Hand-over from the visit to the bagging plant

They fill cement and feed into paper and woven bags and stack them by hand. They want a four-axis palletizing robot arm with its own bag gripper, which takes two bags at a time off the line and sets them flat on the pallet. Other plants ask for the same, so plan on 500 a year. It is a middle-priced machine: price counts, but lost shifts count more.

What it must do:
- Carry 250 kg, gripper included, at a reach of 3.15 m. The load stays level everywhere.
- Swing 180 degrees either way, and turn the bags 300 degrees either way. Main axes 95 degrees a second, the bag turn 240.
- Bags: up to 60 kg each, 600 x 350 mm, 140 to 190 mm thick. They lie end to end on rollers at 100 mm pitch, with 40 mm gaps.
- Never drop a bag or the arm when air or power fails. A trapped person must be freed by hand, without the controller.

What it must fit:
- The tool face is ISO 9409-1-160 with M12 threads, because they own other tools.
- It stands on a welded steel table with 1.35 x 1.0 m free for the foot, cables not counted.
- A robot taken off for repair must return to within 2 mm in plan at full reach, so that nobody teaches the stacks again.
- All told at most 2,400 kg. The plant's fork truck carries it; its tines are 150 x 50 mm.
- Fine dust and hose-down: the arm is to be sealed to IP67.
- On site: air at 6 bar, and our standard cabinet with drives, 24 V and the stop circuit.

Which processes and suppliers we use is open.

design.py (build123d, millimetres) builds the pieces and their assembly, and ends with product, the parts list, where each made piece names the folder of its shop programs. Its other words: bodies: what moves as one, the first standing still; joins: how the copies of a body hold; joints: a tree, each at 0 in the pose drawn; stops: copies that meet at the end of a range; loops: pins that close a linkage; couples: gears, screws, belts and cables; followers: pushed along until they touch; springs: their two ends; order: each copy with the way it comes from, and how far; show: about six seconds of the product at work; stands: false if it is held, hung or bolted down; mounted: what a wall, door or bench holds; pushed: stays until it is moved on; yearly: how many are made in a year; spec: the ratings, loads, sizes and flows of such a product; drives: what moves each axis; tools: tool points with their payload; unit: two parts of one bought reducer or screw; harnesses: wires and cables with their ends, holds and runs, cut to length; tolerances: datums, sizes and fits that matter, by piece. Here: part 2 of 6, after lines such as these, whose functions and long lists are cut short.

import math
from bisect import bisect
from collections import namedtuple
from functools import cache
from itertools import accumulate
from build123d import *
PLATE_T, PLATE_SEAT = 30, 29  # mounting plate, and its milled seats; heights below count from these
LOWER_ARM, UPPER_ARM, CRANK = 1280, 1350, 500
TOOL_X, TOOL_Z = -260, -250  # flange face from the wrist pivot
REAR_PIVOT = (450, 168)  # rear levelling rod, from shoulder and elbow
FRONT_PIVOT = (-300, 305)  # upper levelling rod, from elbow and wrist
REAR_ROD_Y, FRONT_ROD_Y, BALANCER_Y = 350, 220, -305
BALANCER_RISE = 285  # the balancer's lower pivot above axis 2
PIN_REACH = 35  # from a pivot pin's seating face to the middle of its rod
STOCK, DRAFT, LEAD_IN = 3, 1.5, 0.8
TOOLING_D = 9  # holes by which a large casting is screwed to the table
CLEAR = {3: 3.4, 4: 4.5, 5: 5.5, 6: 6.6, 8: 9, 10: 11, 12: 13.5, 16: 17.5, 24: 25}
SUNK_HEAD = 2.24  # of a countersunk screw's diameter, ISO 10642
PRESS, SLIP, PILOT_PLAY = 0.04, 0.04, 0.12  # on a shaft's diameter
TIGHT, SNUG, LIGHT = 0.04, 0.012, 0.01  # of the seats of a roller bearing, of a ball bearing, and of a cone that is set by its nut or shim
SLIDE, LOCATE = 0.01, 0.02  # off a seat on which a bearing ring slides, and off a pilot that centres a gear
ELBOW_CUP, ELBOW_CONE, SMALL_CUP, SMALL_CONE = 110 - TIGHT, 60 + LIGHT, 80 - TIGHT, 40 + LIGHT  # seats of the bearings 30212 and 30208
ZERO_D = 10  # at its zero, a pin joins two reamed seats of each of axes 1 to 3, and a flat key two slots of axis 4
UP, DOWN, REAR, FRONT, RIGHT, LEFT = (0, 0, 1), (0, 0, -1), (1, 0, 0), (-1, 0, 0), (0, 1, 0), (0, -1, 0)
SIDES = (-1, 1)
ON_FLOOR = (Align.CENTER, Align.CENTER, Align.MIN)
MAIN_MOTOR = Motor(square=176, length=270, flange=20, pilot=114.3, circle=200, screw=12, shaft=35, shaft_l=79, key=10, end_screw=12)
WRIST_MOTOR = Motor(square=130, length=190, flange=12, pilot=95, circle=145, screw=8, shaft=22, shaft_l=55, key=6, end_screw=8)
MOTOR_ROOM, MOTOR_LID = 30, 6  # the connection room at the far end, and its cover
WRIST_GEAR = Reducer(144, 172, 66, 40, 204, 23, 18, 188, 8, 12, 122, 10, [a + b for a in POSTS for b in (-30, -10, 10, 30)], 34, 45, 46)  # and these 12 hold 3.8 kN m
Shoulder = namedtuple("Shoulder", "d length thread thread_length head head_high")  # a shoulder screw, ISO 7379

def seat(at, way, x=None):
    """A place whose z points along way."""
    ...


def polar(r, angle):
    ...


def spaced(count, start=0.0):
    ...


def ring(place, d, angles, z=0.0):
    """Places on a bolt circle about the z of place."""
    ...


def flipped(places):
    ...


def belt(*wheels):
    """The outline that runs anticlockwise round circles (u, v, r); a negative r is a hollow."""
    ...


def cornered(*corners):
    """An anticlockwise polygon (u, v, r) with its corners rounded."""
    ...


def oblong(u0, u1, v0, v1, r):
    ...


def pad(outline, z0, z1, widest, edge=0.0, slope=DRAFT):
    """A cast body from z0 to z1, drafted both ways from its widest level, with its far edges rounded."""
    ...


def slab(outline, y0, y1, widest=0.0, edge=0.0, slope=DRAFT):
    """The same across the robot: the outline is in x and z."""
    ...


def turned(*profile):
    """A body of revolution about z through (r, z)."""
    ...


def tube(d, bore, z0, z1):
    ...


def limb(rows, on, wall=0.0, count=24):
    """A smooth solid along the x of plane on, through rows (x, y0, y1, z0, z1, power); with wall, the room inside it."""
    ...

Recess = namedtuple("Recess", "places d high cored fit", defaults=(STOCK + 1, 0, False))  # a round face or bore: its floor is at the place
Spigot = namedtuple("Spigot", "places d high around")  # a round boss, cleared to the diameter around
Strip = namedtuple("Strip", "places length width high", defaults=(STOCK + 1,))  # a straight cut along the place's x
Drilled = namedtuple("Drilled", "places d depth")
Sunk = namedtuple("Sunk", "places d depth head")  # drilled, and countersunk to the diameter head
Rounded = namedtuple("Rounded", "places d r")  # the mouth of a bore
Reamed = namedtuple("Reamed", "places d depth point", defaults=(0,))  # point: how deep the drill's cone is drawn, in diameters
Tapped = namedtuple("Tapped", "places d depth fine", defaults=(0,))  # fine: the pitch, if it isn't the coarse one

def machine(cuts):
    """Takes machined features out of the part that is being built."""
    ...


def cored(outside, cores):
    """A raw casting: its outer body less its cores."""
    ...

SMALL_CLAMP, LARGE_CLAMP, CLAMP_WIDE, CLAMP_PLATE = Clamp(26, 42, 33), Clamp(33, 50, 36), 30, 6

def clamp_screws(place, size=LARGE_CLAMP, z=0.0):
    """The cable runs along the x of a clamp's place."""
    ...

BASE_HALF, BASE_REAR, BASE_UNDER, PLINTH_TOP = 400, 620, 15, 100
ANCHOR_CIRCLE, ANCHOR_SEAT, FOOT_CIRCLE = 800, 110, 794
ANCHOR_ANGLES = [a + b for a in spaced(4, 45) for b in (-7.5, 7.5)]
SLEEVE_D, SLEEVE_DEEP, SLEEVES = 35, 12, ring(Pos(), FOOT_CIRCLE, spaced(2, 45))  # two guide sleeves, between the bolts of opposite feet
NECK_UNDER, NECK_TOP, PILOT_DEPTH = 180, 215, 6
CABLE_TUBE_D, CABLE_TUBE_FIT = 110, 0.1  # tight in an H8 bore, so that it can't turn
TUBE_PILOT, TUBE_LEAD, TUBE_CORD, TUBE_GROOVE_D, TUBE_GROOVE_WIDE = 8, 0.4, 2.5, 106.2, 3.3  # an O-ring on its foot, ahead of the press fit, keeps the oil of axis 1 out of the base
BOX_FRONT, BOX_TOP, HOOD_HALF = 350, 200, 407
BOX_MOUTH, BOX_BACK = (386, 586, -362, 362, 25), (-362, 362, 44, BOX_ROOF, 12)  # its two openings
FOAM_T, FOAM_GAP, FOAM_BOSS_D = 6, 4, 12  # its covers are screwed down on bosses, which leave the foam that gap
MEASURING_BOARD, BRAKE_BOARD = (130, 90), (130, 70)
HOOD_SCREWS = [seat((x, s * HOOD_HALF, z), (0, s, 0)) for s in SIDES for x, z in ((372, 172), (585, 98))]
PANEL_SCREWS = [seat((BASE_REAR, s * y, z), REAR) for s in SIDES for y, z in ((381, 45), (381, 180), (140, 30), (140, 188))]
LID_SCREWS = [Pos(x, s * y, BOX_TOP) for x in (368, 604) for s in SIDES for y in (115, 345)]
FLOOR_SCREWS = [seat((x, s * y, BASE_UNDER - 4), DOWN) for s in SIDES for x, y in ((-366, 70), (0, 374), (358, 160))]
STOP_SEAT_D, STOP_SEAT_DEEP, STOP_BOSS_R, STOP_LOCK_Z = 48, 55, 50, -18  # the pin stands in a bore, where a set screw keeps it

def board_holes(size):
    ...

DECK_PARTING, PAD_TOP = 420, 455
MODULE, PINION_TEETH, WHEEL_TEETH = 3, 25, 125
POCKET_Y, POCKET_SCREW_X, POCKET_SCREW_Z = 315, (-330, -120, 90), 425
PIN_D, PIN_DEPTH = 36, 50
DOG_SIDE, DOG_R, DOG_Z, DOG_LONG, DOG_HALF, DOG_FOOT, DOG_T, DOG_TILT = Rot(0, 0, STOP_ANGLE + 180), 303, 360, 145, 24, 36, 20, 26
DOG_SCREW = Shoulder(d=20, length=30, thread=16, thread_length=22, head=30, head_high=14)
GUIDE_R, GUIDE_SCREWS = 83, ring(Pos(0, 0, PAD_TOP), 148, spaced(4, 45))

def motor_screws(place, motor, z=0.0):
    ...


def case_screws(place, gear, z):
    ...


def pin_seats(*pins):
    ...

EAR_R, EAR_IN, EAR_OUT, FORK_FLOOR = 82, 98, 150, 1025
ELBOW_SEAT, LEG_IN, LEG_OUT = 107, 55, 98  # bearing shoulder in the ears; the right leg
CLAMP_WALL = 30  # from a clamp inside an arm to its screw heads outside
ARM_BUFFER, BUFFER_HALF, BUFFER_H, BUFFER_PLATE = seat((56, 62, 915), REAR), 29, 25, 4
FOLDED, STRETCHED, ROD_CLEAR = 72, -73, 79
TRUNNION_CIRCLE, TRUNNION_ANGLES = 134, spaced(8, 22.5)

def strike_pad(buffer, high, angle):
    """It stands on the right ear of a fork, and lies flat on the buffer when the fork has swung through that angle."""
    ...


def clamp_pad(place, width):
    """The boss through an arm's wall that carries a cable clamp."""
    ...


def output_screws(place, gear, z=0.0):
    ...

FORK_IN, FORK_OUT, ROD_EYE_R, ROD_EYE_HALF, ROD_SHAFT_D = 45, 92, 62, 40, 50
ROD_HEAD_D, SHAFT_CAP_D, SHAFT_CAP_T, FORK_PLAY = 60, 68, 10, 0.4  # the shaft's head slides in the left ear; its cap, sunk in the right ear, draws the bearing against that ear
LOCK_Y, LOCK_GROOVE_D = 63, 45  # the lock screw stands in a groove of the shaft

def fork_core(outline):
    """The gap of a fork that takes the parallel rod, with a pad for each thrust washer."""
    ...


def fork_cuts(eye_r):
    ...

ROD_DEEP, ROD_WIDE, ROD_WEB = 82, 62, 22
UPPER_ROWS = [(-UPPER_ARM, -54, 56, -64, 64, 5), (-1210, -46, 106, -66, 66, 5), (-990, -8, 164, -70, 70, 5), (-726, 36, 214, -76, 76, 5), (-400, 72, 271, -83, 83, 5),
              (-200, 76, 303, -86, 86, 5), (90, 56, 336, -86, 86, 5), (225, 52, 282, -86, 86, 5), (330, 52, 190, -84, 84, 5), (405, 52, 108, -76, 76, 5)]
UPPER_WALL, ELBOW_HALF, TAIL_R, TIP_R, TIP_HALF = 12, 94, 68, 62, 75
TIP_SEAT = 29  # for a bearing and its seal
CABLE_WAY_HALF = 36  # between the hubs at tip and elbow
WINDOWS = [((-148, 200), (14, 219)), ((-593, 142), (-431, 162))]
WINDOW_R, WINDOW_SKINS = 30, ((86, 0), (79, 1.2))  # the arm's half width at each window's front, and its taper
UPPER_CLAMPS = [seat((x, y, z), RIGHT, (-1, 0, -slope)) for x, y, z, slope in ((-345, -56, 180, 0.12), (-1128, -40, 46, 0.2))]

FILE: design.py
UPPER_BOSSES = [seat((x, s * y, z), (0, s, 0)) for s in SIDES
                for x, y, z in ((-703, 80, 162), (-703, 80, 104), (-1187, 70, 61), (-1187, 70, 6), (124, 94, 122), (324, 94, 126))]  # for the user's gear
TIP_FACES = [seat((-UPPER_ARM, s * TIP_HALF, 0), (0, s, 0)) for s in SIDES]
ELBOW_HUBS = [seat((0, s * ELBOW_HALF, 0), (0, s, 0)) for s in SIDES]


@cache
def upper_arm_outside():
    with BuildPart() as arm:
        add(limb(UPPER_ROWS, Plane.XZ))
        add(slab(belt((0, 0, 76), (150, -48, -64), (320, -130, -148), (CRANK, 0, TAIL_R), (335, 135, 30), (-170, 104, 22)), 1 - FORK_OUT, FORK_OUT - 1, 0, 9))
        add(slab(belt((-UPPER_ARM, 0, TIP_R)), -TIP_HALF - STOCK, TIP_HALF + STOCK, 0, 6))
        add(slab(belt((CRANK, 0, 46)), -FORK_OUT - STOCK, FORK_OUT + STOCK))
        add(strike_pad(Pos(0, 0, -LOWER_ARM) * ARM_BUFFER, BUFFER_H, STRETCHED))
        add(slab(belt((0, 0, 48)), -ELBOW_HALF - STOCK, ELBOW_HALF + STOCK))
        add([slab(belt((x, z, 17)), y, 0.7 * y, 0.7 * y, 2) for x, y, z in (boss.position for boss in UPPER_BOSSES)])
        add([p * pad(belt((0, -20, 15), (0, 20, 15)), -CLAMP_WALL - STOCK, 0, 0, 3) for p in UPPER_CLAMPS])
        for (a, b), (y, taper) in zip(WINDOWS, WINDOW_SKINS):  # the windows' bevels
            rim = belt((0, a[1], WINDOW_R + 25), (b[0] - a[0], b[1], WINDOW_R + 25))
            add([Pos(a[0], s * y) * Rot(0, 0, s * taper) * slab(rim, s * 6.5, s * -7.5, s * 6.5, slope=62) for s in SIDES], mode=Mode.SUBTRACT)
    return arm.part


@cache
def upper_arm_cores():
    with BuildPart() as room:
        add(limb([*UPPER_ROWS[1:7], (225, 30, 280, -86, 86, 5), (280, 28, 240, -86, 86, 5), (330, 26, 180, -84, 84, 5)], Plane.XZ, UPPER_WALL, 48))  # an even wall down the hump
        add(slab(belt((305, 88, 52), (385, 76, 32)), -62, 62, 0, 22))
        add([clamp_pad(place, 62) for place in UPPER_CLAMPS], mode=Mode.SUBTRACT)
    return [room.part,
            slab(cornered((-1480, -120, 20), (-1262, -120, 20), (-1262, -32, 6), (-1175, -22, 20), (-1175, 96, 20), (-1262, 70, 6), (-1262, 130, 20), (-1480, 130, 20)),
                 -CABLE_WAY_HALF, CABLE_WAY_HALF, 0, 12),  # the cables' way out at the tip
            slab(cornered((-150, -130, 30), (120, -130, 30), (120, 150, 30), (-150, 150, 30)), -CABLE_WAY_HALF, CABLE_WAY_HALF, 0, 14),  # and in, between the elbow's hubs
            slab(oblong(78, 180, -110, 120, 45), -68, 68, 0, 40),
            slab(oblong(255, 365, -50, 90, 40), -36, 36, 0, 30),  # core holes in belly and back
            slab(belt((225, 175, 52), (320, 290, 52)), -34, 34, 0, 28),
            *[slab(belt((*a, WINDOW_R + 2), (*b, WINDOW_R + 2)), -130, 130) for a, b in WINDOWS],
            Pos(CRANK, 0) * Rot(0, ROD_CLEAR, 0) * slab(oblong(-ROD_DEEP / 2 - 4, 60, -230, 0, 20), -ROD_WIDE / 2 - 9, ROD_WIDE / 2 + 9, 0, 8),  # the parallel rod's way through the belly
            fork_core(belt((CRANK + 25, 0, 105), (420, -45, 45)))]


UPPER_CLAMP_SCREWS = flipped([p for clamp in UPPER_CLAMPS for p in clamp_screws(clamp, z=2 - CLAMP_WALL)])
UPPER_BOSS_THREADS = Tapped(UPPER_BOSSES, 10, 30)
UPPER_ARM_CUTS = [
    Recess(ELBOW_HUBS, 100),
    Recess([p * Pos(0, 0, -30) for p in ELBOW_HUBS], 50, 30, 0, True),
    Tapped([p * Pos(0, 0, -30) for p in ELBOW_HUBS], 36, 33, 2),
    Recess(TIP_FACES, 130),
    Recess([p * Pos(0, 0, -TIP_SEAT) for p in TIP_FACES], SMALL_CUP, TIP_SEAT, 0, True),  # bearing 30208, shaft seal 50 x 80 x 8
    Recess([p * Pos(0, 0, -TIP_SEAT - 3) for p in TIP_FACES], 70, 3),
    Recess(UPPER_CLAMP_SCREWS, 16, STOCK + 3),
    Drilled(UPPER_CLAMP_SCREWS, CLEAR[6], CLAMP_WALL + 2),
    *fork_cuts(TAIL_R),
]


def make_upper_arm():
    with BuildPart() as arm:
        add(cored(upper_arm_outside(), upper_arm_cores()))
        machine([UPPER_BOSS_THREADS, *UPPER_ARM_CUTS])
    return arm.part


# ---- Levelling link: the elbow is its y
LINK_Y, LINK_HUB = 285, (245, 345)
LINK_PINS = [seat((REAR_PIVOT[0], REAR_ROD_Y - PIN_REACH, REAR_PIVOT[1]), RIGHT), seat((FRONT_PIVOT[0], FRONT_ROD_Y + PIN_REACH, FRONT_PIVOT[1]), LEFT)]
LINK_SEATS = [seat((0, LINK_HUB[0] + 30, 0), LEFT), seat((0, LINK_HUB[1] - 42, 0), RIGHT)]
LIFTING_EYE = (245, 252)


@cache
def link_outside():
    with BuildPart() as link:
        add(slab(belt((0, 0, 44), (*REAR_PIVOT, 32), (*FRONT_PIVOT, 32)), LINK_Y - 20, LINK_Y + 20, LINK_Y, 9))
        for s in SIDES:
            add(slab(cornered((8, 4, 70), (440, 162, 22), (-282, 296, 30)), LINK_Y + s * 6, LINK_Y + s * 21, LINK_Y + s * 21, 6, 12), mode=Mode.SUBTRACT)
        add(slab(belt((*LIFTING_EYE, 32), (LIFTING_EYE[0] - 25, 222, 14), (LIFTING_EYE[0] + 35, 212, 14)), LINK_Y - 14, LINK_Y + 14, LINK_Y, 6))
        add(slab(belt((0, 0, 62)), LINK_HUB[0] - STOCK, LINK_HUB[1] + STOCK, LINK_Y, 12))
        for pivot in (REAR_PIVOT, FRONT_PIVOT):
            add(slab(belt((*pivot, 44)), LINK_Y - 30 - STOCK, LINK_Y + 30 + STOCK, LINK_Y, 8))
    return link.part


@cache
def link_cores():
    return [slab(belt((0, 0, 35)), LINK_HUB[0] - 40, LINK_HUB[1] + 40, LINK_Y)]


LINK_TOOLING = Drilled([seat((x, LINK_Y + 6, z), RIGHT) for x, z in ((-140, 225), (30, 110), (50, 205), (260, 150))], TOOLING_D, 13)
LINK_CUTS = [
    Recess([seat((0, LINK_HUB[0], 0), LEFT), seat((0, LINK_HUB[1], 0), RIGHT)], 126, cored=66),
    Recess(LINK_SEATS[:1], SMALL_CUP, 30, 66, True),  # bearings 30208
    Recess(LINK_SEATS[1:], SMALL_CUP, 42, 66, True),
    Recess(LINK_PINS, 90),
    *pin_seats(*LINK_PINS),
    Drilled([seat((LIFTING_EYE[0], LINK_Y + 14, LIFTING_EYE[1] + 6), RIGHT)], 22, 30),
]


def make_levelling_link():
    with BuildPart() as link:
        add(cored(link_outside(), link_cores()))
        machine([LINK_TOOLING, *LINK_CUTS])
    return link.part


# ---- Wrist housing: the wrist pivot is its y
WRIST_IN, WRIST_OUT, WRIST_EAR_R, DRUM_R, FLANGE_T = 78, 130, 52, 118, 32
WRIST_DRIVE = Pos(TOOL_X, 0, TOOL_Z + FLANGE_T)
WRIST_SEAT = TOOL_Z + FLANGE_T + WRIST_GEAR.flange_z + WRIST_GEAR.flange_t
MOTOR_4 = Pos(TOOL_X, 0, -120) * Rot(0, 0, 90)
WRIST_FACES = [seat((0, s * WRIST_OUT, 0), (0, s, 0)) for s in SIDES]
WRIST_PIN = seat((FRONT_PIVOT[0], FRONT_ROD_Y - PIN_REACH, FRONT_PIVOT[1]), RIGHT)
JOURNAL_CIRCLE = 68
DRUM_CLAMP = seat((TOOL_X - DRUM_R - 3, 0, -162), FRONT) * Rot(0, 0, 10)  # where the gripper's hose begins its turns round the flange
WRIST_FILLER = seat((TOOL_X, 3 - WRIST_OUT, -144), LEFT)  # the oil of axis 4 is filled up to here, and drained through the middle of the tool flange
MAST_SCREWS = [seat((-325, 168, z), RIGHT) for z in (130, 200)]
WRIST_BOSSES = [*[seat((-325, 99, z), LEFT) for z in (150, 210)], seat((-112, -WRIST_OUT - 2, -158), LEFT)]  # for the user's gear
DRUM_UNDER, ZERO_SLOT = -210, 6  # the zero slots of axis 4 lie on the right, in the drum's lip and in the flange's rim


@cache
def wrist_housing_outside():
    with BuildPart() as housing:
        add(Pos(TOOL_X, 0) * turned((0, -214), (DRUM_R - 4, DRUM_UNDER), (DRUM_R - 4, -186), (DRUM_R, -180), (DRUM_R, -130), (DRUM_R - 8, -122), (92, -117), (0, -116)))
        add(slab(oblong(-250, -88, -190, -141, 14), -100, 100))  # bridge between the ears
        add(slab(oblong(TOOL_X - 26, TOOL_X + 26, DRUM_UNDER, -170, 3), 100, DRUM_R, 100))  # pad round the zero slot
        add(slab(oblong(DRUM_CLAMP.position.X, TOOL_X - 108, -192, -132, 4), -22, 22, slope=1.1))
        for s in SIDES:
            add(slab(belt((0, 0, WRIST_EAR_R), (-262, -152, 40), (-125, -152, 42)), s * WRIST_IN, s * (WRIST_OUT - 3), s * WRIST_IN, 12))
            add(slab(belt((0, 0, 44)), s * 110, s * (WRIST_OUT + STOCK), s * 110, 2))
        add(slab(belt((*FRONT_PIVOT, 54), (-305, -145, 42), (-150, -145, 42), (-120, -20, 40)), 105, 165, 120, 12))  # horn
        add(slab(cornered((-305, 250, 16), (-305, -90, 16), (-122, 22, 16), (-238, 250, 16)), 104, 147, 104, 8, 8), mode=Mode.SUBTRACT)
        add([slab(belt((*FRONT_PIVOT, 36)), 104, 126, 104, 8), slab(belt((-130, -62, 24), (-200, -103, 11), (-150, -100, 14)), 77, 128, 77, 6)], mode=Mode.SUBTRACT)
        split(bisect_by=Plane((0, 165, -55), z_dir=(0, *polar(1, -18))), keep=Keep.BOTTOM)  # the horn runs into the drum
        add(slab(belt((*FRONT_PIVOT, 44)), 150, WRIST_PIN.position.Y + STOCK, 150, 3))
        add([slab(belt((p.position.X, p.position.Z, 14)), 155, p.position.Y + STOCK, 155) for p in MAST_SCREWS])
        add([slab(belt((x, z, 14)), y, y + 20, y + 20, 2) for x, y, z in (boss.position for boss in WRIST_BOSSES)])
    return housing.part


@cache
def wrist_housing_cores():
    """The gear room of axis 4"""
    flange, body = WRIST_GEAR.flange / 2 - 1, WRIST_GEAR.body / 2 - STOCK
    return [Pos(TOOL_X, 0) * turned((0, -290), (flange, -260), (flange, WRIST_SEAT - STOCK), (body, WRIST_SEAT - STOCK), (body, -146), (76, -138), (30, -138), (30, -70), (0, -60))]


WRIST_TOOLING = Drilled([Pos(x, s * y, -141) for s in SIDES for x, y in ((-110, 25), (-125, 58))], TOOLING_D, 50)
WRIST_HOUSING_CUTS = [
    Recess([seat((TOOL_X, 0, WRIST_SEAT), DOWN)], WRIST_GEAR.flange + 4, 38, 164),
    Recess([seat((TOOL_X, 0, -149), DOWN)], WRIST_GEAR.body, -149 - WRIST_SEAT, 164, True),
    Tapped(flipped(case_screws(Pos(TOOL_X, 0), WRIST_GEAR, WRIST_SEAT)), 8, 20),
    Strip([seat((TOOL_X, DRUM_R - 8, DRUM_UNDER + ZERO_SLOT), DOWN, RIGHT)], 20, ZERO_D, ZERO_SLOT + 1),
    Recess([MOTOR_4], 152, 5, 58),
    Strip([MOTOR_4 * Rot(0, 0, 90)], 240, 140, 5),
    Recess([MOTOR_4 * Pos(0, 0, -8)], WRIST_MOTOR.pilot, 8, 58, True),
    Recess(WRIST_FACES + [WRIST_PIN], 92),
    Recess([p * Pos(0, 0, WRIST_IN - 2 - WRIST_OUT) for p in WRIST_FACES], 50, WRIST_OUT - WRIST_IN + 2, 0, True),
    *pin_seats(WRIST_PIN),
    Recess(MAST_SCREWS, 30),
    Tapped([p for face in WRIST_FACES for p in ring(face, JOURNAL_CIRCLE, spaced(4, 45))], 6, 16),
    Tapped(MAST_SCREWS, 10, 22),
    Tapped(clamp_screws(DRUM_CLAMP), 6, 16),
    Tapped(WRIST_BOSSES, 8, 14),
    Tapped(motor_screws(MOTOR_4, WRIST_MOTOR), 8, 10),
    Tapped([WRIST_FILLER], 20, 14, 1.5),
    Drilled([WRIST_FILLER * Pos(0, 0, -18)], 8, 34),
]


def make_wrist_housing():
    with BuildPart() as housing:
        add(cored(wrist_housing_outside(), wrist_housing_cores()))
        machine([WRIST_TOOLING, *WRIST_HOUSING_CUTS])
    return housing.part


# ---- Rod eye, cast steel: the pin is its z, and its neck points along x
EYE_R, EYE_HALF, EYE_NECK, LEVEL_TUBE_D, LEVEL_TUBE_WALL = 42, 22, 95, 38, 4
EYE_TOP = 30
# The neck is turned for a butt weld through the tube's whole wall: a bevel, a land that keeps the root gap, and a stub that centres the tube and backs the root
STUB_D, STUB_END, ROOT_D, ROOT_GAP, WELD_BEVEL = LEVEL_TUBE_D - 2 * LEVEL_TUBE_WALL - 0.3, EYE_NECK + 15, 31, 3, 6
EYE_STUB = [(ROOT_D / 2 + WELD_BEVEL, EYE_NECK - ROOT_GAP - WELD_BEVEL), (ROOT_D / 2, EYE_NECK - ROOT_GAP), (ROOT_D / 2, EYE_NECK), (STUB_D / 2, EYE_NECK),
            (STUB_D / 2, STUB_END - LEAD_IN), (STUB_D / 2 - LEAD_IN, STUB_END)]


@cache
def rod_eye_outside():
    with BuildPart() as eye:
        add(pad(belt((0, 0, EYE_R)), -EYE_HALF, EYE_TOP + STOCK, 0, 5))
        add(seat((0, 0, 0), REAR) * turned((0, 30), (21, 30), (21, 55), (LEVEL_TUBE_D / 2, EYE_NECK), (STUB_D / 2 + STOCK, STUB_END + STOCK - 1), (0, STUB_END + STOCK)))
    return eye.part


ROD_EYE_CUTS = [
    Recess([Pos(0, 0, EYE_TOP)], 88),
    Recess([Pos(0, 0, -12.5)], 62 - TIGHT, EYE_TOP + 12.5, 0, True),  # bearing 22206, sealed
    Recess([Pos(0, 0, -EYE_HALF - 1)], 54, EYE_HALF - 11.5),
]


def make_rod_eye():
    with BuildPart() as eye:
        add(rod_eye_outside())
        add(seat((0, 0, 0), REAR) * turned(*EYE_STUB, (0, STUB_END), (0, STUB_END + 2 * STOCK), (EYE_STUB[0][0], STUB_END + 2 * STOCK)), mode=Mode.SUBTRACT)
        machine(ROD_EYE_CUTS)
    return eye.part


# ---- Balancer head, cast steel: the upper pivot is its y
SHELL_D, SHELL_WALL, HEAD_TOP, HEAD_UNDER, HEAD_HALF = 219, 4, -58, -76, 22
RIM_D = SHELL_D + 4  # head and end wall stand out from the shell
GUIDE_TUBE_D, GUIDE_TUBE_RAW, GUIDE_TUBE_WALL = 60, 60.3, 5
HEAD_NIPPLE, HEAD_BREATHER = Pos(0, -58, HEAD_TOP + 7), Pos(*polar(82, 45), HEAD_TOP + 7)
GREASE_WAY = seat((0, -41, HEAD_UNDER - 4), (0, *polar(1, -45)))  # from the nipple to the cup that the piston makes over its bush
GREASE_MOUTH = seat(GREASE_WAY.position + (0, 4, -2), DOWN)  # a countersink, on whose flank the drill starts square


@cache
def balancer_head_outside():
    r = RIM_D / 2
    with BuildPart() as head:
        add(slab(belt((0, 4, 62), (-58, -58, 15), (58, -58, 15)), -HEAD_HALF - STOCK - 16, HEAD_HALF + 4, 0, 9))
        add(pad(oblong(-r, r, -HEAD_HALF - STOCK - 14, HEAD_HALF + 1, 5), HEAD_UNDER, 80, HEAD_UNDER, slope=1.1), mode=Mode.INTERSECT)
        add(turned((0, HEAD_UNDER - 9), (r - 0.3, HEAD_UNDER - 9), (r, HEAD_UNDER - 1), (r - 0.5, HEAD_TOP - 6), (r - 6, HEAD_TOP), (0, HEAD_TOP + 8)))
        add([boss * pad(belt((0, 0, 14)), -8, 0, -8, 2) for boss in (HEAD_NIPPLE, HEAD_BREATHER)])
    return head.part


BALANCER_HEAD_CUTS = [
    Recess([seat((0, 0, HEAD_UNDER - 6), DOWN)], 226),
    Spigot([seat((0, 0, HEAD_UNDER), DOWN)], SHELL_D - 2 * SHELL_WALL - 0.6, 6, 226),
    Recess([seat((0, 0, HEAD_UNDER), DOWN)], GUIDE_TUBE_D + 0.4, 6),
    Strip([seat((0, -HEAD_HALF - 12, 12), LEFT)], 150, 116, 5),
    Recess([seat((0, 14, 0), LEFT)], 80 - TIGHT, HEAD_HALF + 26, 0, True),  # bearing 22208, sealed
    Recess([seat((0, HEAD_HALF + 1, 0), LEFT)], 70, HEAD_HALF - 13),
    Drilled([seat((0, -HEAD_HALF - 12, 53), LEFT)], 10, 2 * HEAD_HALF + 16),  # lifting hole
    Tapped([HEAD_NIPPLE], 10, 9, 1),
    Sunk([GREASE_MOUTH], 4, 5, 12),
    Drilled([GREASE_WAY], 4, 26),
    Tapped([HEAD_BREATHER], 16, 35, 1.5),
]


def make_balancer_head():
    with BuildPart() as head:
        add(balancer_head_outside())
        machine(BALANCER_HEAD_CUTS)
    return head.part


# ---- Turned pieces. Each lies along z, as lands of (diameter, length), or (diameter, diameter at its end, length) for a cone.
Turning = namedtuple("Turning", "outside inside threads holes", defaults=((), (), ()))


def lands(z, *steps):
    line = []
    for step in steps:
        line += [(step[0] / 2, z), (step[-2] / 2, z + step[-1])]
        z += step[-1]
    return [p for k, p in enumerate(line) if p not in line[:k]]


def thread(male, d, pitch, z0, z1):
    return {"male": male, "d": d, "pitch": pitch, "from": [0, 0, z0], "to": [0, 0, z1]}


def broken(line, out):
    """A turned line with a lead-in on each corner that stands out; out is 1 for an outside and -1 for a bore."""
    ends = [(line[0][0] - 9 * out, line[0][1]), *line, (line[-1][0] - 9 * out, line[-1][1])]
    points = []
    for (r0, z0), (r, z), (r1, z1) in zip(ends, ends[1:], ends[2:]):
        if z0 == z and r1 == r and (r - r0) * out > 2:
            points += [(r - LEAD_IN * out, z), (r, z + LEAD_IN)]
        elif z1 == z and r0 == r and (r - r1) * out > 2:
            points += [(r, z - LEAD_IN), (r - LEAD_IN * out, z)]
        else:
            points.append((r, z))
    return points


def lathed(piece):
    bore = broken(piece.inside, -1) if piece.inside else [(0, piece.outside[0][1]), (0, piece.outside[-1][1])]
    with BuildPart() as part:
        with BuildSketch(Plane.XZ):
            Polygon(*broken(piece.outside, 1), *bore[::-1], align=None)
        revolve(axis=Axis.Z)
        if piece.holes:
            machine(piece.holes)
    return part.part


# Bearings and lock nuts: bore, outside, width
ROD_BEARING, EYE_BEARING, HEAD_BEARING, LEG_BEARING, SWIVEL_BEARING = (50, 80, 40), (30, 62, 25), (40, 80, 28), (80, 125, 22), (25, 52, 15)
ELBOW_BEARING, WRIST_BEARING = (60, 110, 23.75), (40, 80, 19.75)
KMK5, KMK6, KMK8, KMK12 = (25, 38, 9), (30, 45, 9), (40, 58, 11), (60, 80, 13)
PIN_SHOULDER = PIN_REACH - EYE_BEARING[2] / 2
TRUNNION_FLANGE = 16
HEAD_SHOULDER = -BALANCER_Y - EAR_OUT - HEAD_BEARING[2] / 2
LINK_SHOULDER = LINK_SEATS[0].position.Y - WRIST_BEARING[2] - EAR_OUT
ELBOW_NUT = ELBOW_SEAT + ELBOW_BEARING[2] - ELBOW_HALF
JOURNAL_SHIM, JOURNAL_FLANGE = 1, (86, 8)  # the shim lies under the flange, and is picked at assembly to preload the two bearings

JOURNAL_LONG = WRIST_OUT - (TIP_HALF - TIP_SEAT + WRIST_BEARING[2]) + JOURNAL_SHIM
JOURNAL_CONE = WRIST_BEARING[0] - SLIDE  # the load stands still on these cones, so they may slide, and stay behind when a journal is drawn
TRUNNION_HOLES = [Drilled(ring(Pos(0, 0, TRUNNION_FLANGE), TRUNNION_CIRCLE, TRUNNION_ANGLES), CLEAR[10], TRUNNION_FLANGE + 1)]

TUBE_FOOT = NECK_TOP - NECK_UNDER
CABLE_TUBE = Turning(lands(0, (CABLE_TUBE_D - PILOT_PLAY, TUBE_PILOT), (TUBE_GROOVE_D, TUBE_GROOVE_WIDE), (CABLE_TUBE_D - PILOT_PLAY, CABLE_TUBE_D + CABLE_TUBE_FIT, TUBE_LEAD),
                           (CABLE_TUBE_D + CABLE_TUBE_FIT, TUBE_FOOT - TUBE_PILOT - TUBE_GROOVE_WIDE - TUBE_LEAD), (CABLE_TUBE_D + 5, 10), (CABLE_TUBE_D - 0.05, 229)),
                     lands(0, (106, 100, 6), (100, 268)))
# The stop pin is the buffer of axis 1. It yields above its collar at 5.8 kN m, before dog or seat do, and bent by 60 degrees has taken the 6.1 kJ of a full overrun; it is then renewed.
STOP_PIN_SHAPE = Turning(lands(-STOP_SEAT_DEEP, (STOP_SEAT_D - PILOT_PLAY, STOP_SEAT_DEEP + STOP_LOCK_Z - 6), (STOP_SEAT_D - 1, 12), (STOP_SEAT_D - PILOT_PLAY, -STOP_LOCK_Z - 6),
                               (56, 8), (48, 39, 3), (39, 36, 5), (36, 70), (36, 20, 8), (20, 14)))
PIVOT_PIN = Turning(lands(-PIN_DEPTH, (PIN_D + PRESS, PIN_DEPTH), (50, 11), (38, PIN_SHOULDER - 11), (30, 35)), threads=[thread(True, 30, 1.5, PIN_SHOULDER + 35, PIN_SHOULDER + 22)],
                    holes=[Tapped([seat((0, 0, -PIN_DEPTH), DOWN)], 10, 20)])
ROD_SHAFT_END = FORK_OUT - SHAFT_CAP_T - 1
ROD_SHAFT = Turning(lands(-FORK_OUT, (ROD_HEAD_D - LOCATE, FORK_OUT - FORK_IN), (ROD_SHAFT_D - SLIDE, FORK_IN + LOCK_Y - 5.5), (LOCK_GROOVE_D, 11), (ROD_SHAFT_D - SLIDE, ROD_SHAFT_END - LOCK_Y - 5.5)),
                    holes=[Tapped([seat((0, 0, -FORK_OUT), DOWN)], 20, 25), Tapped([Pos(0, 0, ROD_SHAFT_END)], 12, 25)])  # for a puller, and for the cap's screw
SHAFT_CAP = Turning(lands(-SHAFT_CAP_T, (SHAFT_CAP_D, SHAFT_CAP_T)), holes=[Sunk([Pos()], CLEAR[12], SHAFT_CAP_T + 1, SUNK_HEAD * 12)])
THRUST_WASHER = Turning(lands(ROD_BEARING[2] / 2, (60, 20.5), (92, 4.5)), lands(ROD_BEARING[2] / 2, (ROD_SHAFT_D + 0.2, 25)))  # its rim covers the face of the rod's eye
ELBOW_SHAFT = Turning(lands(-56, (36, 30), (50 - 0.02, 26), (70, 13), (ELBOW_CONE, 18), (ELBOW_CONE, 60, 2), (60, 17)), threads=[thread(True, 36, 2, -56, -29), thread(True, 60, 2, 50, 33.5)],
                      holes=[Drilled(ring(Pos(0, 0, 50), 36, (0, 180)), 8, 12)])
BALANCER_TRUNNION = Turning(lands(-5, (110 - PILOT_PLAY, 5), (158, TRUNNION_FLANGE), (104, 58, HEAD_SHOULDER - 26), (52, 10), (40, 40)),
                            threads=[thread(True, 40, 1.5, HEAD_SHOULDER + 40, HEAD_SHOULDER + 25)], holes=TRUNNION_HOLES)
LINK_TRUNNION = Turning(lands(-5, (110 - PILOT_PLAY, 5), (158, TRUNNION_FLANGE), (96, 70, 74), (55, LINK_SHOULDER - 90), (SMALL_CONE, 61), (SMALL_CONE, 40, 2), (40, 17)),
                        threads=[thread(True, 40, 1.5, LINK_SHOULDER + 80, LINK_SHOULDER + 64)], holes=TRUNNION_HOLES)
WRIST_JOURNAL = Turning(lands(-JOURNAL_LONG - 18, (JOURNAL_CONE, 18), (47.5, 50 - SLIP, 3), (50 - SLIP, JOURNAL_LONG - 3), JOURNAL_FLANGE),
                        holes=[Drilled(ring(Pos(0, 0, 8), JOURNAL_CIRCLE, spaced(4, 45)), CLEAR[6], 9), Tapped(ring(Pos(0, 0, 8), JOURNAL_CIRCLE, (0, 180)), 6, 10),
                               Tapped([Pos(0, 0, 8)], 10, 10, 1), Drilled([Pos(0, 0, -5)], 7, JOURNAL_LONG + 14)])  # two jacking threads, and a grease way to the room behind the bearing

# The tool face is ISO 9409-1-160-11-M12.
TOOL_CIRCLE, TOOL_RECESS, FLANGE_D = 160, 100, 200
TOOL_HOLES = flipped(ring(Pos(), TOOL_CIRCLE, spaced(12)))
FLANGE_SCREWS = flipped(output_screws(Pos(0, 0, 12), WRIST_GEAR))
FLANGE_DRAINS = flipped(ring(Pos(), 180, (15, 195)))
TOOL_FLANGE = Turning(lands(0, (FLANGE_D, FLANGE_T + 4)), lands(0, (TOOL_RECESS, 8), (60, FLANGE_T - 8), (WRIST_GEAR.hub, 4)),
                      holes=[Drilled(FLANGE_DRAINS, 9, FLANGE_T + 5), Drilled(flipped(output_screws(Pos(), WRIST_GEAR)), CLEAR[10], FLANGE_T + 1), Recess(FLANGE_SCREWS, 17.5, 12),
                             Tapped(TOOL_HOLES[1:], 12, 21), Reamed(TOOL_HOLES[:1], 12, 14)])
FLANGE_ZERO = Strip([seat((0, FLANGE_D / 2 - ZERO_SLOT, FLANGE_T / 2), RIGHT, UP)], FLANGE_T + 10, ZERO_D, ZERO_SLOT)
CENTRING_RING = Turning(lands(-8, (TOOL_RECESS - SLIP, 15.7)), lands(-8, (80, 15.7)))
GUIDE_SLEEVE = Turning(lands(-SLEEVE_DEEP, (SLEEVE_D + PRESS, SLEEVE_DEEP - 2), (SLEEVE_D + PRESS, SLEEVE_D - PILOT_PLAY, 2), (SLEEVE_D - PILOT_PLAY, SLEEVE_DEEP - 1)), lands(-SLEEVE_DEEP, (26, 2 * SLEEVE_DEEP - 1)))

# The balancer's pieces are measured from its upper pivot
SHELL_END, END_WALL_T, PISTON_TOP, PISTON_T, PULL_ROD_D, PULL_ROD_END = -710, 20, -86, 12, 80, -940
BALANCER_LENGTH = LOWER_ARM - BALANCER_RISE
SPRING_FOOT, SPRING_HEAD = SHELL_END + 6, PISTON_TOP - PISTON_T
SWIVEL_SEAT, GUIDE_TUBE_END = -872, -445
ROD_TOP, ROD_BORE, BUSH_SEAT, BUSH_LONG = PISTON_TOP - 8, 70, 71, 40  # the bush rides with the piston on the guide tube, 300 to 590 from the ring in the end wall
Spring = namedtuple("Spring", "wire outer coils free step")  # step: how far its two seats stand out
# Together 7 kN upright and 15.2 kN at full stroke, a stress range under 400 MPa; with their ground ends they then stand 54 or more from solid.
OUTER_SPRING, INNER_SPRING = Spring(19, 205, 11.5, 890, 0), Spring(15, 162, 14.5, 790, 6)  # wound to opposite hands
SPRINGS = {"Outer spring": OUTER_SPRING, "Inner spring": INNER_SPRING}
SPRING_PILOTS = [(spring.outer - 2 * spring.wire - 1, high) for spring, high in ((OUTER_SPRING, INNER_SPRING.step), (INNER_SPRING, 8))]  # they keep the springs off the shell and each other
RING_SEAT, RING_DEEP, CLIP_GROOVE, CLIP_Z, CLIP_WIDE = 100, 36, 103.5, 5.5, 3.2  # for a circlip DIN 472 100 x 3
WIPER = (PULL_ROD_D, 90, 7)
WALL_UNDER, RING_LONG = SHELL_END - END_WALL_T, RING_DEEP - CLIP_Z - CLIP_WIDE - 0.1
END_WALL = Turning(lands(WALL_UNDER, (RIM_D, END_WALL_T), (SHELL_D - 2 * SHELL_WALL - 0.6, 6), *SPRING_PILOTS),
                   lands(WALL_UNDER, (RING_SEAT, CLIP_Z), (CLIP_GROOVE, CLIP_WIDE), (RING_SEAT, RING_DEEP - CLIP_Z - CLIP_WIDE), (86, 4)))
RING_UNDER = WALL_UNDER + RING_DEEP - RING_LONG
GUIDE_RING = Turning(lands(RING_UNDER, (RING_SEAT - 0.2, RING_LONG)),
                     lands(RING_UNDER, WIPER[1:], (PULL_ROD_D + 0.3, 8), (PULL_ROD_D + 4, 4), (PULL_ROD_D + 0.3, RING_LONG - WIPER[2] - 12)))  # its groove is packed with grease
PISTON = Turning(lands(SPRING_HEAD - 14, *SPRING_PILOTS[::-1], (205, PISTON_T)), lands(SPRING_HEAD - 14, (PULL_ROD_D + 0.3, PISTON_T + 6), (BUSH_SEAT + 6, 8)))
PULL_ROD = Turning(lands(PULL_ROD_END, (PULL_ROD_D, ROD_TOP - PULL_ROD_END)), lands(PULL_ROD_END, (72, 36), (ROD_BORE, ROD_TOP - BUSH_LONG - 36 - PULL_ROD_END), (BUSH_SEAT, BUSH_LONG)),
                   [thread(False, 72, 2, PULL_ROD_END, PULL_ROD_END + 36)], [Drilled([seat((PULL_ROD_D / 2, 0, ROD_TOP - 280), REAR)], 10, PULL_ROD_D + 4)])  # it breathes into the can
ROD_PLUG = Turning(lands(PULL_ROD_END - 8, (PULL_ROD_D, 8), (69, 4), (72, 28), (68, 58)), lands(PULL_ROD_END - 8, (46, SWIVEL_SEAT - PULL_ROD_END + 8), (SWIVEL_BEARING[1] - SNUG, 22)),
                   [thread(True, 72, 2, PULL_ROD_END + 32, PULL_ROD_END + 4)], [Drilled(flipped(ring(Pos(0, 0, PULL_ROD_END - 8), 62, (90, 270))), 6, 6)])  # holes for a pin spanner
SHANK_FOOT = EYE_NECK - BALANCER_LENGTH
SWIVEL_SHANK = Turning(lands(SHANK_FOOT, (LEVEL_TUBE_D, 25), (32, SWIVEL_SEAT - SHANK_FOOT - 25), (25, 25)), threads=[thread(True, 25, 1.5, SWIVEL_SEAT + 25, SWIVEL_SEAT + 12.5)],
                       holes=[Recess([seat((0, 0, SHANK_FOOT + 20), DOWN)], LEVEL_TUBE_D - 2 * LEVEL_TUBE_WALL, 20)])
GUIDE_BUSH = Turning(lands(ROD_TOP - BUSH_LONG, (BUSH_SEAT + 2 * PRESS, BUSH_LONG)),
                     lands(ROD_TOP - BUSH_LONG, (GUIDE_TUBE_D + 0.3, BUSH_LONG / 2 - 4), (GUIDE_TUBE_D + 4, 8), (GUIDE_TUBE_D + 0.3, BUSH_LONG / 2 - 4)))  # with a grease groove


def make_cable_tube():
    return lathed(CABLE_TUBE)


def make_stop_pin():
    return lathed(STOP_PIN_SHAPE)


def make_pivot_pin():
    return lathed(PIVOT_PIN)


def make_rod_shaft():
    return lathed(ROD_SHAFT)


def make_thrust_washer():
    return lathed(THRUST_WASHER)


def make_elbow_shaft():
    return lathed(ELBOW_SHAFT)


def make_balancer_trunnion():
    return lathed(BALANCER_TRUNNION)


def make_link_trunnion():
    return lathed(LINK_TRUNNION)


def make_wrist_journal():
    return lathed(WRIST_JOURNAL)


def make_tool_flange():
    with BuildPart() as flange:
        add(lathed(TOOL_FLANGE))
        machine([FLANGE_ZERO])
    return flange.part


def make_shaft_cap():
    return lathed(SHAFT_CAP)


def make_guide_sleeve():
    return lathed(GUIDE_SLEEVE)


def make_centring_ring():
    return lathed(CENTRING_RING)


def make_balancer_end_wall():
    return lathed(END_WALL)


def make_guide_ring():
    return lathed(GUIDE_RING)


def make_balancer_piston():
    return lathed(PISTON)


def make_pull_rod():
    return lathed(PULL_ROD)


def make_rod_plug():
    return lathed(ROD_PLUG)


def make_swivel_shank():
    return lathed(SWIVEL_SHANK)


def make_guide_bush():
    return lathed(GUIDE_BUSH)


def make_balancer_shell():
    return tube(SHELL_D, SHELL_D - 2 * SHELL_WALL, SHELL_END, HEAD_UNDER)


def make_guide_tube():
    return tube(GUIDE_TUBE_D, GUIDE_TUBE_RAW - 2 * GUIDE_TUBE_WALL, GUIDE_TUBE_END, HEAD_UNDER)


def fitted_length(spring):
    return SPRING_HEAD - SPRING_FOOT - 2 * spring.step


def make_outer_spring():
    return tube(OUTER_SPRING.outer, OUTER_SPRING.outer - 2 * OUTER_SPRING.wire, 0, fitted_length(OUTER_SPRING))


def make_inner_spring():
    return tube(INNER_SPRING.outer, INNER_SPRING.outer - 2 * INNER_SPRING.wire, 0, fitted_length(INNER_SPRING))


def make_rear_rod_tube():
    return tube(LEVEL_TUBE_D, LEVEL_TUBE_D - 2 * LEVEL_TUBE_WALL, EYE_NECK, LOWER_ARM - EYE_NECK)


def make_upper_rod_tube():
    return tube(LEVEL_TUBE_D, LEVEL_TUBE_D - 2 * LEVEL_TUBE_WALL, EYE_NECK, UPPER_ARM - EYE_NECK)


# ---- Spur stage of axis 1
BACKLASH, WHEEL_UNDER, WHEEL_T, WHEEL_PILOT, WHEEL_CIRCLE, SLEEVE_BORE = 0.08, 377, 30, 152, 134, 114
SHAFT_SHOULDER = -8  # on a motor's shaft, from its flange
PINION_END, PINION_FACE = -MAIN_MOTOR.shaft_l - 1, 34
PINION_BLANK = Turning(lands(PINION_END, (MODULE * (PINION_TEETH + 2), PINION_FACE), (56, SHAFT_SHOULDER - PINION_END - PINION_FACE)), lands(PINION_END, (MAIN_MOTOR.shaft, SHAFT_SHOULDER - PINION_END)))
WHEEL_SCREWS = ring(Pos(0, 0, WHEEL_T), WHEEL_CIRCLE, spaced(8))
WHEEL_WINDOWS, WHEEL_WINDOW_D = [polar(128, a) for a in spaced(6)], 70
WHEEL_D, WHEEL_CLAMP_HOLES = MODULE * (WHEEL_TEETH + 2), ring(Pos(0, 0, WHEEL_T), 290, spaced(6, 30))
CENTRE_GEAR_CUTS = [Recess([seat((0, 0, 5), DOWN)], WHEEL_PILOT, 5, SLEEVE_BORE, True), Spigot([seat((0, 0, WHEEL_T + 0.5), DOWN)], WHEEL_D, WHEEL_T + 0.5, WHEEL_D + 8)]
CENTRE_GEAR_JIG = [Drilled(WHEEL_SCREWS + WHEEL_CLAMP_HOLES, CLEAR[8], WHEEL_T + 1)]


def gear_outline(teeth):
    """Involute teeth of 20 degrees, the first on the x axis."""
    pitch_r, angle = MODULE * teeth / 2, math.radians(20)
    base_r, root_r = pitch_r * math.cos(angle), pitch_r - 1.25 * MODULE
    start = max(base_r, root_r)

    def half(r):
        roll = math.acos(min(base_r / r, 1))
        return math.degrees((math.pi * MODULE / 2 - BACKLASH) / 2 / pitch_r + math.tan(angle) - angle - math.tan(roll) + roll)

    radii = [start + (pitch_r + MODULE - start) * f for f in (0, 0.45, 1)]
    edges = []
    for a in spaced(teeth):
        for s in SIDES:
            edges.append(Edge.make_three_point_arc(*[polar(r, a + s * half(r)) for r in radii]))
            if start > root_r:
                edges.append(Edge.make_line(polar(root_r, a + s * half(start)), polar(start, a + s * half(start))))
        edges.append(Edge.make_line(*[polar(radii[-1], a + s * half(radii[-1])) for s in SIDES]))
        edges.append(Edge.make_line(polar(root_r, a + half(start)), polar(root_r, a + 360 / teeth - half(start))))
    return Face(Wire(edges))


def keyway_top(motor):
    """DIN 6885"""
    return motor.shaft / 2 + 3.3


def cut_keyway(motor):
    Box(keyway_top(motor), motor.key, 400, align=(Align.MIN, Align.CENTER, Align.CENTER), mode=Mode.SUBTRACT)


def make_pinion():
    with BuildPart() as pinion:
        add(lathed(PINION_BLANK))
        extrude(gear_outline(PINION_TEETH), -PINION_END, DOWN, mode=Mode.INTERSECT)
        cut_keyway(MAIN_MOTOR)
    return pinion.part


def make_centre_gear():
    with BuildPart() as wheel:
        extrude(gear_outline(WHEEL_TEETH), WHEEL_T, UP)
        Hole(SLEEVE_BORE / 2 + 1)
        with Locations(*WHEEL_WINDOWS):
            Hole(WHEEL_WINDOW_D / 2)
        machine(CENTRE_GEAR_CUTS + CENTRE_GEAR_JIG)
    return wheel.part


# ---- Sheet and plate. A blank lies on z = 0; each bend runs along x, at the y where the flat ends, and folds what lies beyond it up by 90 degrees.
Blank = namedtuple("Blank", "outline t holes bends radius", defaults=((), (), 0))


def allowance(t, radius):
    return math.pi / 2 * (radius + t * (0.38 if radius <= t else 0.43 if radius <= 3 * t else 0.5))


def pierced(outline, *holes):
    """An outline less round holes (u, v, d) and other openings."""
    return Face(outline.outer_wire(), [(belt((*h[:2], h[2] / 2)) if isinstance(h, tuple) else h).outer_wire() for h in holes])


def formed(blank):
    with BuildPart() as flat:
        extrude(blank.outline, blank.t, UP)
    body, flanges = flat.part, []
    for y in blank.bends:
        s = math.copysign(1, y)
        hinge, beyond = Axis((0, y, blank.t + blank.radius), (s, 0, 0)), s * allowance(blank.t, blank.radius)
        flange = flat.part.split(Plane((0, y + beyond, 0), z_dir=(0, s, 0)))
        body = body.split(Plane((0, y, 0), z_dir=(0, -s, 0)))
        flanges += [Solid.revolve(body.faces().sort_by(Axis((0, 0, 0), (0, s, 0)))[-1], 90, hinge), flange.translate((0, -beyond, 0)).rotate(hinge, 90)]
    with BuildPart() as part:
        add([body, *flanges])
        if blank.holes:
            machine(blank.holes)
    return part.part


def centre_gear_blank():
    return Blank(pierced(belt((0, 0, WHEEL_D / 2 + STOCK)), (0, 0, SLEEVE_BORE + 2), *[(*p, WHEEL_WINDOW_D) for p in WHEEL_WINDOWS]), WHEEL_T)


PLATE_TOOLING = Drilled([Pos(x, s * 420, PLATE_T) for s in SIDES for x in (-420, 115, 650)], TOOLING_D, PLATE_T + 1)
PLATE_CUTS = [Recess(ring(Pos(0, 0, PLATE_SEAT), FOOT_CIRCLE, spaced(4, 45)), 180, PLATE_T - PLATE_SEAT),
              Recess([p * Pos(0, 0, PLATE_SEAT - SLEEVE_DEEP) for p in SLEEVES], SLEEVE_D, SLEEVE_DEEP, 0, True),
              Tapped(ring(Pos(0, 0, PLATE_SEAT), ANCHOR_CIRCLE, ANCHOR_ANGLES), 24, PLATE_T + 6)]


def mounting_plate_blank():
    return Blank(oblong(-450, 680, -450, 450, 30), PLATE_T, [PLATE_TOOLING, *PLATE_CUTS])


def make_mounting_plate():
    return formed(mounting_plate_blank())


FLOOR_T, LID_T = 2, 3
RUBBER_T, RUBBER_GAP = 1.5, 1.2  # flat gaskets, free and fitted
BOARD_T, SPACER_H, CELL_AT = 1.6, 12, (33, 26.5)
BUTTONS = [(x, 18) for x in range(-48, 49, 24)]  # enable, and axes 1 to 4


def bottom_plate_blank():
    half = [(-382, -100, 10), (-300, -192, 10), (-251, -251, 10), (-190, -305, 10), (-30, -392, 10), (30, -392, 10), (190, -305, 10), (251, -251, 10), (305, -190, 10),
            (374, -190, 10)]
    screws = [(p.position.X, p.position.Y, CLEAR[6]) for p in FLOOR_SCREWS]
    return Blank(pierced(cornered(*half, *[(x, -y, r) for x, y, r in half[::-1]]), *screws), FLOOR_T)


def make_bottom_plate():
    return formed(bottom_plate_blank())


def box_lid_blank(hole=CLEAR[6]):
    return Blank(pierced(oblong(BOX_FRONT + 6, BASE_REAR - FOAM_T - 1, -396, 396, 6), *[(p.position.X, p.position.Y, hole) for p in LID_SCREWS]), LID_T)


def make_box_lid():
    return formed(box_lid_blank())


def gasket(cover, t, opening):
    """It has its cover's outline and holes."""
    return Blank(Face(cover.outer_wire(), [*cover.inner_wires(), opening.outer_wire()]), t)


def lid_gasket_blank():
    return gasket(box_lid_blank(FOAM_BOSS_D + 1).outline, FOAM_T, oblong(*BOX_MOUTH))


def make_lid_gasket():
    return formed(lid_gasket_blank())


HOOD_T, HOOD_BEND, HOOD_TOP, HOOD_FRONT, HOOD_REAR, HOOD_HEEL, HOOD_UNDER = 3, 9, 215, 335, 726, 655, 20


def hood_blank():
    """It lies upside down."""
    flat = HOOD_HALF - HOOD_BEND
    reach = lambda z: flat + allowance(HOOD_T, HOOD_BEND) + HOOD_TOP - HOOD_T - HOOD_BEND - z
    half = [(HOOD_FRONT, -reach(HOOD_UNDER), 6), (HOOD_HEEL, -reach(HOOD_UNDER), 10), (HOOD_REAR - 12, -reach(170), 40), (HOOD_REAR, -reach(194), 10)]
    screws = [(p.X, math.copysign(reach(p.Z), p.Y), 10) for p in (screw.position for screw in HOOD_SCREWS)]
    return Blank(pierced(cornered(*half, *[(x, -y, r) for x, y, r in half[::-1]]), *screws), HOOD_T, (), (-flat, flat), HOOD_BEND)


def make_hood():
    return formed(hood_blank())


# On the connector plate, u is the robot's y and v its z.
PANEL_T = 4
POWER_INLET, SIGNAL_INLET, USER_INLET, AIR_INLET, BRAKE_AT = (265, 100), (150, 100), (-65, 95), (-5, 120), (-250, 132)
POWER_HOLES = [(a * 51.5, b * 16) for a in SIDES for b in SIDES]  # bulkhead housing, size 16 B
USER_PLATE_HOLES, USER_WINDOW, PANEL_OUTLINE = [(u, v) for u in (-108, 28) for v in (57, 183)], (-98, 18, 66, 174, 6), (-396, 396, 18, 208, 6)


def connector_plate_blank():
    u, v = POWER_INLET
    holes = [(p.position.Y, p.position.Z, CLEAR[6]) for p in PANEL_SCREWS]
    holes += [(BRAKE_AT[0] + a, BRAKE_AT[1] + b, d) for spots, d in ((BUTTONS, 8), (board_holes(BRAKE_BOARD), CLEAR[3])) for a, b in spots]
    threads = [Tapped([Pos(u + a, v + b, PANEL_T) for a, b in POWER_HOLES] + [Pos(*p, PANEL_T) for p in USER_PLATE_HOLES], 4, 6), Tapped([Pos(*SIGNAL_INLET, PANEL_T)], 20, 7, 1.5)]
    return Blank(pierced(oblong(*PANEL_OUTLINE), oblong(u - 43, u + 43, v - 17.5, v + 17.5, 3), oblong(*USER_WINDOW), *holes), PANEL_T, threads)


def make_connector_plate():
    return formed(connector_plate_blank())


def panel_gasket_blank():
    return gasket(pierced(oblong(*PANEL_OUTLINE), *[(p.position.Y, p.position.Z, FOAM_BOSS_D + 1) for p in PANEL_SCREWS]), FOAM_T, oblong(*BOX_BACK))


def make_panel_gasket():
    return formed(panel_gasket_blank())


def user_plate_blank():
    return Blank(pierced(oblong(-120, 40, 45, 195, 8), *[(*p, CLEAR[4]) for p in USER_PLATE_HOLES]), PANEL_T, [Tapped([Pos(*p, PANEL_T) for p in (USER_INLET, AIR_INLET)], 20, 7, 1.5)])


def make_user_plate():
    return formed(user_plate_blank())


def user_gasket_blank():
    return gasket(user_plate_blank().outline, RUBBER_T, oblong(*USER_WINDOW))


def make_user_gasket():
    return formed(user_gasket_blank())


def octagon(motor):
    a, b = motor.square / 2, motor.square * 0.2
    return cornered(*[(u * c - v * s, u * s + v * c, 6) for c, s in ((1, 0), (0, 1), (-1, 0), (0, -1)) for u, v in ((a, -b), (a, b))])


def lid_holes(motor):
    return [polar(motor.square * 0.445, a) for a in spaced(4, 45)]


def motor_cover_blank(motor):
    return Blank(pierced(octagon(motor), *[(*p, CLEAR[4]) for p in lid_holes(motor)]), MOTOR_LID)


def make_motor_cover():
    return formed(motor_cover_blank(MAIN_MOTOR))


def make_wrist_motor_cover():
    return formed(motor_cover_blank(WRIST_MOTOR))


def motor_gasket_blank(motor):
    return gasket(motor_cover_blank(motor).outline, RUBBER_T, belt((0, 0, 0.39 * motor.square)))


def make_motor_gasket():
    return formed(motor_gasket_blank(MAIN_MOTOR))


def make_wrist_motor_gasket():
    return formed(motor_gasket_blank(WRIST_MOTOR))


GUIDE_T = 15


def cable_guide_blank():
    return Blank(pierced(belt((0, 0, GUIDE_R)), (0, 0, 96)), GUIDE_T, [Drilled([Pos(0, 0, GUIDE_T - PAD_TOP) * p for p in GUIDE_SCREWS], CLEAR[6], GUIDE_T + 1), Rounded([Pos(0, 0, GUIDE_T)], 96, 12)])


def make_cable_guide():
    return formed(cable_guide_blank())


def journal_shim_blank():
    return Blank(pierced(belt((0, 0, JOURNAL_FLANGE[0] / 2)), (0, 0, 51), *[(*polar(JOURNAL_CIRCLE / 2, a), CLEAR[6]) for a in spaced(4, 45)]), JOURNAL_SHIM)


def make_journal_shim():
    return formed(journal_shim_blank())


def stop_dog_blank():
    waist = [(s * (DOG_HALF + 25), 38 - DOG_LONG, -25) for s in SIDES]
    return Blank(belt((0, 0, DOG_HALF), waist[0], (0, -DOG_LONG, DOG_FOOT), waist[1]), DOG_T, [Reamed([Pos(0, 0, DOG_T)], DOG_SCREW.d, DOG_T + 1)])


def make_stop_dog():
    return formed(stop_dog_blank())


# Fork lift pockets
POCKET, POCKET_WALL, POCKET_X, POCKET_UNDER, POCKET_PLATE_T = (200, 100), 6, (-295, 205), 296, 20
GUSSET_X, GUSSET_T = (-165, 30), 10


def make_fork_pocket():
    with BuildPart() as pocket:
        with BuildSketch(Plane.YZ.offset(POCKET_X[0])):
            RectangleRounded(*POCKET, 2 * POCKET_WALL)
            RectangleRounded(POCKET[0] - 2 * POCKET_WALL, POCKET[1] - 2 * POCKET_WALL, POCKET_WALL, mode=Mode.SUBTRACT)
        extrude(amount=POCKET_X[1] - POCKET_X[0])
    return pocket.part


def pocket_plate_blank():
    notch = [(-150, 318, 6), (-150, 395, 10), (-15, 395, 3), (-15, 318, 6)]  # for the stop dog
    outline = cornered((-270, 318, 10), *notch, (145, 318, 10), (145, 450, 14), (-250, 450, 40), (-290, 466, 40), (-372, 466, 34), (-372, 392, 34), (-270, 392, 10))
    return Blank(pierced(outline, *[(x, POCKET_SCREW_Z, CLEAR[16]) for x in POCKET_SCREW_X]), POCKET_PLATE_T)


def make_pocket_plate():
    return formed(pocket_plate_blank())


def pocket_gusset_blank():
    return Blank(Face(Wire.make_polygon([(12, 0), (170, 0), (170, 6), (8, 52), (0, 52), (0, 12)])), GUSSET_T)


def make_pocket_gusset():
    return formed(pocket_gusset_blank())


# The mast that carries the gripper's hose above the wrist; u and v are the wrist's x and z.
MAST_T = 8
MAST_Y = MAST_SCREWS[0].position.Y
COIL_AT, COIL_R = (-505, 270), 108  # the spare hose that is wound up on it
MAST_CLAMPS = [Pos(*COIL_AT, MAST_T) * Rot(0, 0, a) * Pos(0, -COIL_R) for a in (0, 90)]


def hose_mast_blank():
    outline = cornered((-525, 128, 12), (-308, 110, 12), (-308, 220, 12), (-362, 230, 20), (-362, 292, 12), (-432, 292, 12), (-432, 205, 30), (-525, 196, 12))
    return Blank(pierced(outline, *[(p.position.X, p.position.Z, CLEAR[10]) for p in MAST_SCREWS]), MAST_T, [Tapped([p for clamp in MAST_CLAMPS for p in clamp_screws(clamp, SMALL_CLAMP)], 6, MAST_T + 2)])


def make_hose_mast():
    return formed(hose_mast_blank())


def bare_board(size, pegs=()):
    with BuildPart() as board:
        Box(*size, BOARD_T, align=ON_FLOOR)
        with Locations(*board_holes(size)):
            Hole(1.6)
        for peg in pegs:
            with Locations(peg):
                Hole(1.32)
    return board.part


def make_measurement_board():
    return bare_board(MEASURING_BOARD, [(CELL_AT[0] + s * 23.2, CELL_AT[1] - s * 6) for s in SIDES])


def make_brake_release_board():
    return bare_board(BRAKE_BOARD)


# ---- Gripper: z = 0 is the tool face. A jaw's sizes count from its swing shaft, with y toward the bag.
ADAPTER_T, ADAPTER_X, ADAPTER_HALF = 20, (-390, 225), 150  # the plate carries each turn of the gripper's hose in front and behind
GRID, SLOT, SLOT_LIP = 30, 8.2, 2.2  # profile series 30, slot 8
BEAM_Y, BEAM_LENGTH, CROSS_LENGTH = 120, 1090, 830
UNIT_X, CROSS_SPAN = 350, 110  # each bag's middle, and its two cross beams from there
BEAM_UNDER = -ADAPTER_T - 2 * GRID
CROSS_UNDER = BEAM_UNDER - 3 * GRID
CROSS_X = [a * UNIT_X + b * CROSS_SPAN for a in SIDES for b in SIDES]
RAIL_LENGTH = 2 * (UNIT_X - CROSS_SPAN) + GRID
ADAPTER_SCREWS = [Pos(x, s * BEAM_Y, 0) for s in SIDES for x in (-170, -110, 110, 170)]
ADAPTER_SUNK = 8.4  # the hose's turns glide over their heads
TOOL_SCREWS = flipped(ring(Pos(0, 0, -ADAPTER_T), TOOL_CIRCLE, spaced(6, 30)))
HANGER_T, HANGER_DROP, JAW_Y, JAW_SWING = 12, 50, 150, 40
JAW_Z = CROSS_UNDER - HANGER_T - HANGER_DROP
SWING_D, LEVER_X, LEVER_T, SWING_FLATS = 25, 180, 15, 18
BLOCK, BLOCK_SPAN, BUSH = (25, 80, 70), 28, (28, 21.5, 35, 1.5)
BAR, BAR_LENGTH, BAR_Y, BAR_Z = (15, 30), 630, -60, (-120, -215)
FINGER, FINGER_X, FINGER_TOP, FINGER_UNDER, FINGER_TIP, FINGER_BEND = (20, 12), range(-300, 301, 100), -105, -270, 130, 22
FINGER_BEVEL, FINGER_EDGE = 15, 4
FINGER_Y = BAR_Y + FINGER[1] / 2
JAW_CRANK, JAW_CRANK_T, CYLINDER_TILT = 115, 12, 8
CYLINDER_BORE, STROKE, CLEVIS_Z, CYLINDER_HALF, CYLINDER_PORTS = 63, 80, 95, 37, (0, -148)
CRANK_TIP = Vector(0, *polar(JAW_CRANK, 90 + JAW_SWING / 2))
CLEVIS_SCREW = Shoulder(d=12, length=30, thread=10, thread_length=16, head=18, head_high=9)
ROD_WAY = Vector(0, *polar(1, -CYLINDER_TILT))
CYLINDER = seat(CRANK_TIP - ROD_WAY * CLEVIS_Z, ROD_WAY, FRONT)

BRACKET_T, BRACKET_HOLES = 6, [(s * 14, -22) for s in SIDES]
BRACKETS = [Pos(0, CYLINDER.position.Y, HANGER_DROP + HANGER_T) * Rot(0, 0, a) * Pos(0, -CYLINDER_HALF - 0.5 - 2 * BRACKET_T - 1) for a in (90, -90)]
HANGER_SCREWS = [(s * CROSS_SPAN, y) for s in SIDES for y in (-BLOCK_SPAN, BLOCK_SPAN, -145)]
BUMPER_H = 15
BUMPER = Pos(-LEVER_X, 0, 0) * Rot(JAW_SWING, 0, 0) * Pos(0, -98, HANGER_DROP - BUMPER_H)
VALVE, VALVE_X, VALVE_HOLES = (90, 150, 40), -340, [(-24, -55), (-24, 55)]
VALVE_CLAMP = seat((17, -60, VALVE[2]), UP, LEFT)
PRESS_BORE, PRESS_STROKE, PRESS_BODY, PRESS_GUIDE_Y, PRESS_YOKE, PRESS_GAP = 50, 100, (64, 148, 144), 55, (60, 146, 16), 12
PRESS_HOLES, PRESS_REACH = [(a * 22, b * 33) for a in SIDES for b in SIDES], PRESS_BODY[2] + PRESS_GAP + PRESS_YOKE[2]
PRESS_PORTS = [Pos(-50, -18, 15), Pos(-50, 18, -115)]  # down, up
BRIDGE_T, BRIDGE_HOLES, PRESS_PLATE, PRESS_PLATE_T = 12, [(a * 28, b * BEAM_Y) for a in SIDES for b in SIDES], (500, 184, 25), 3
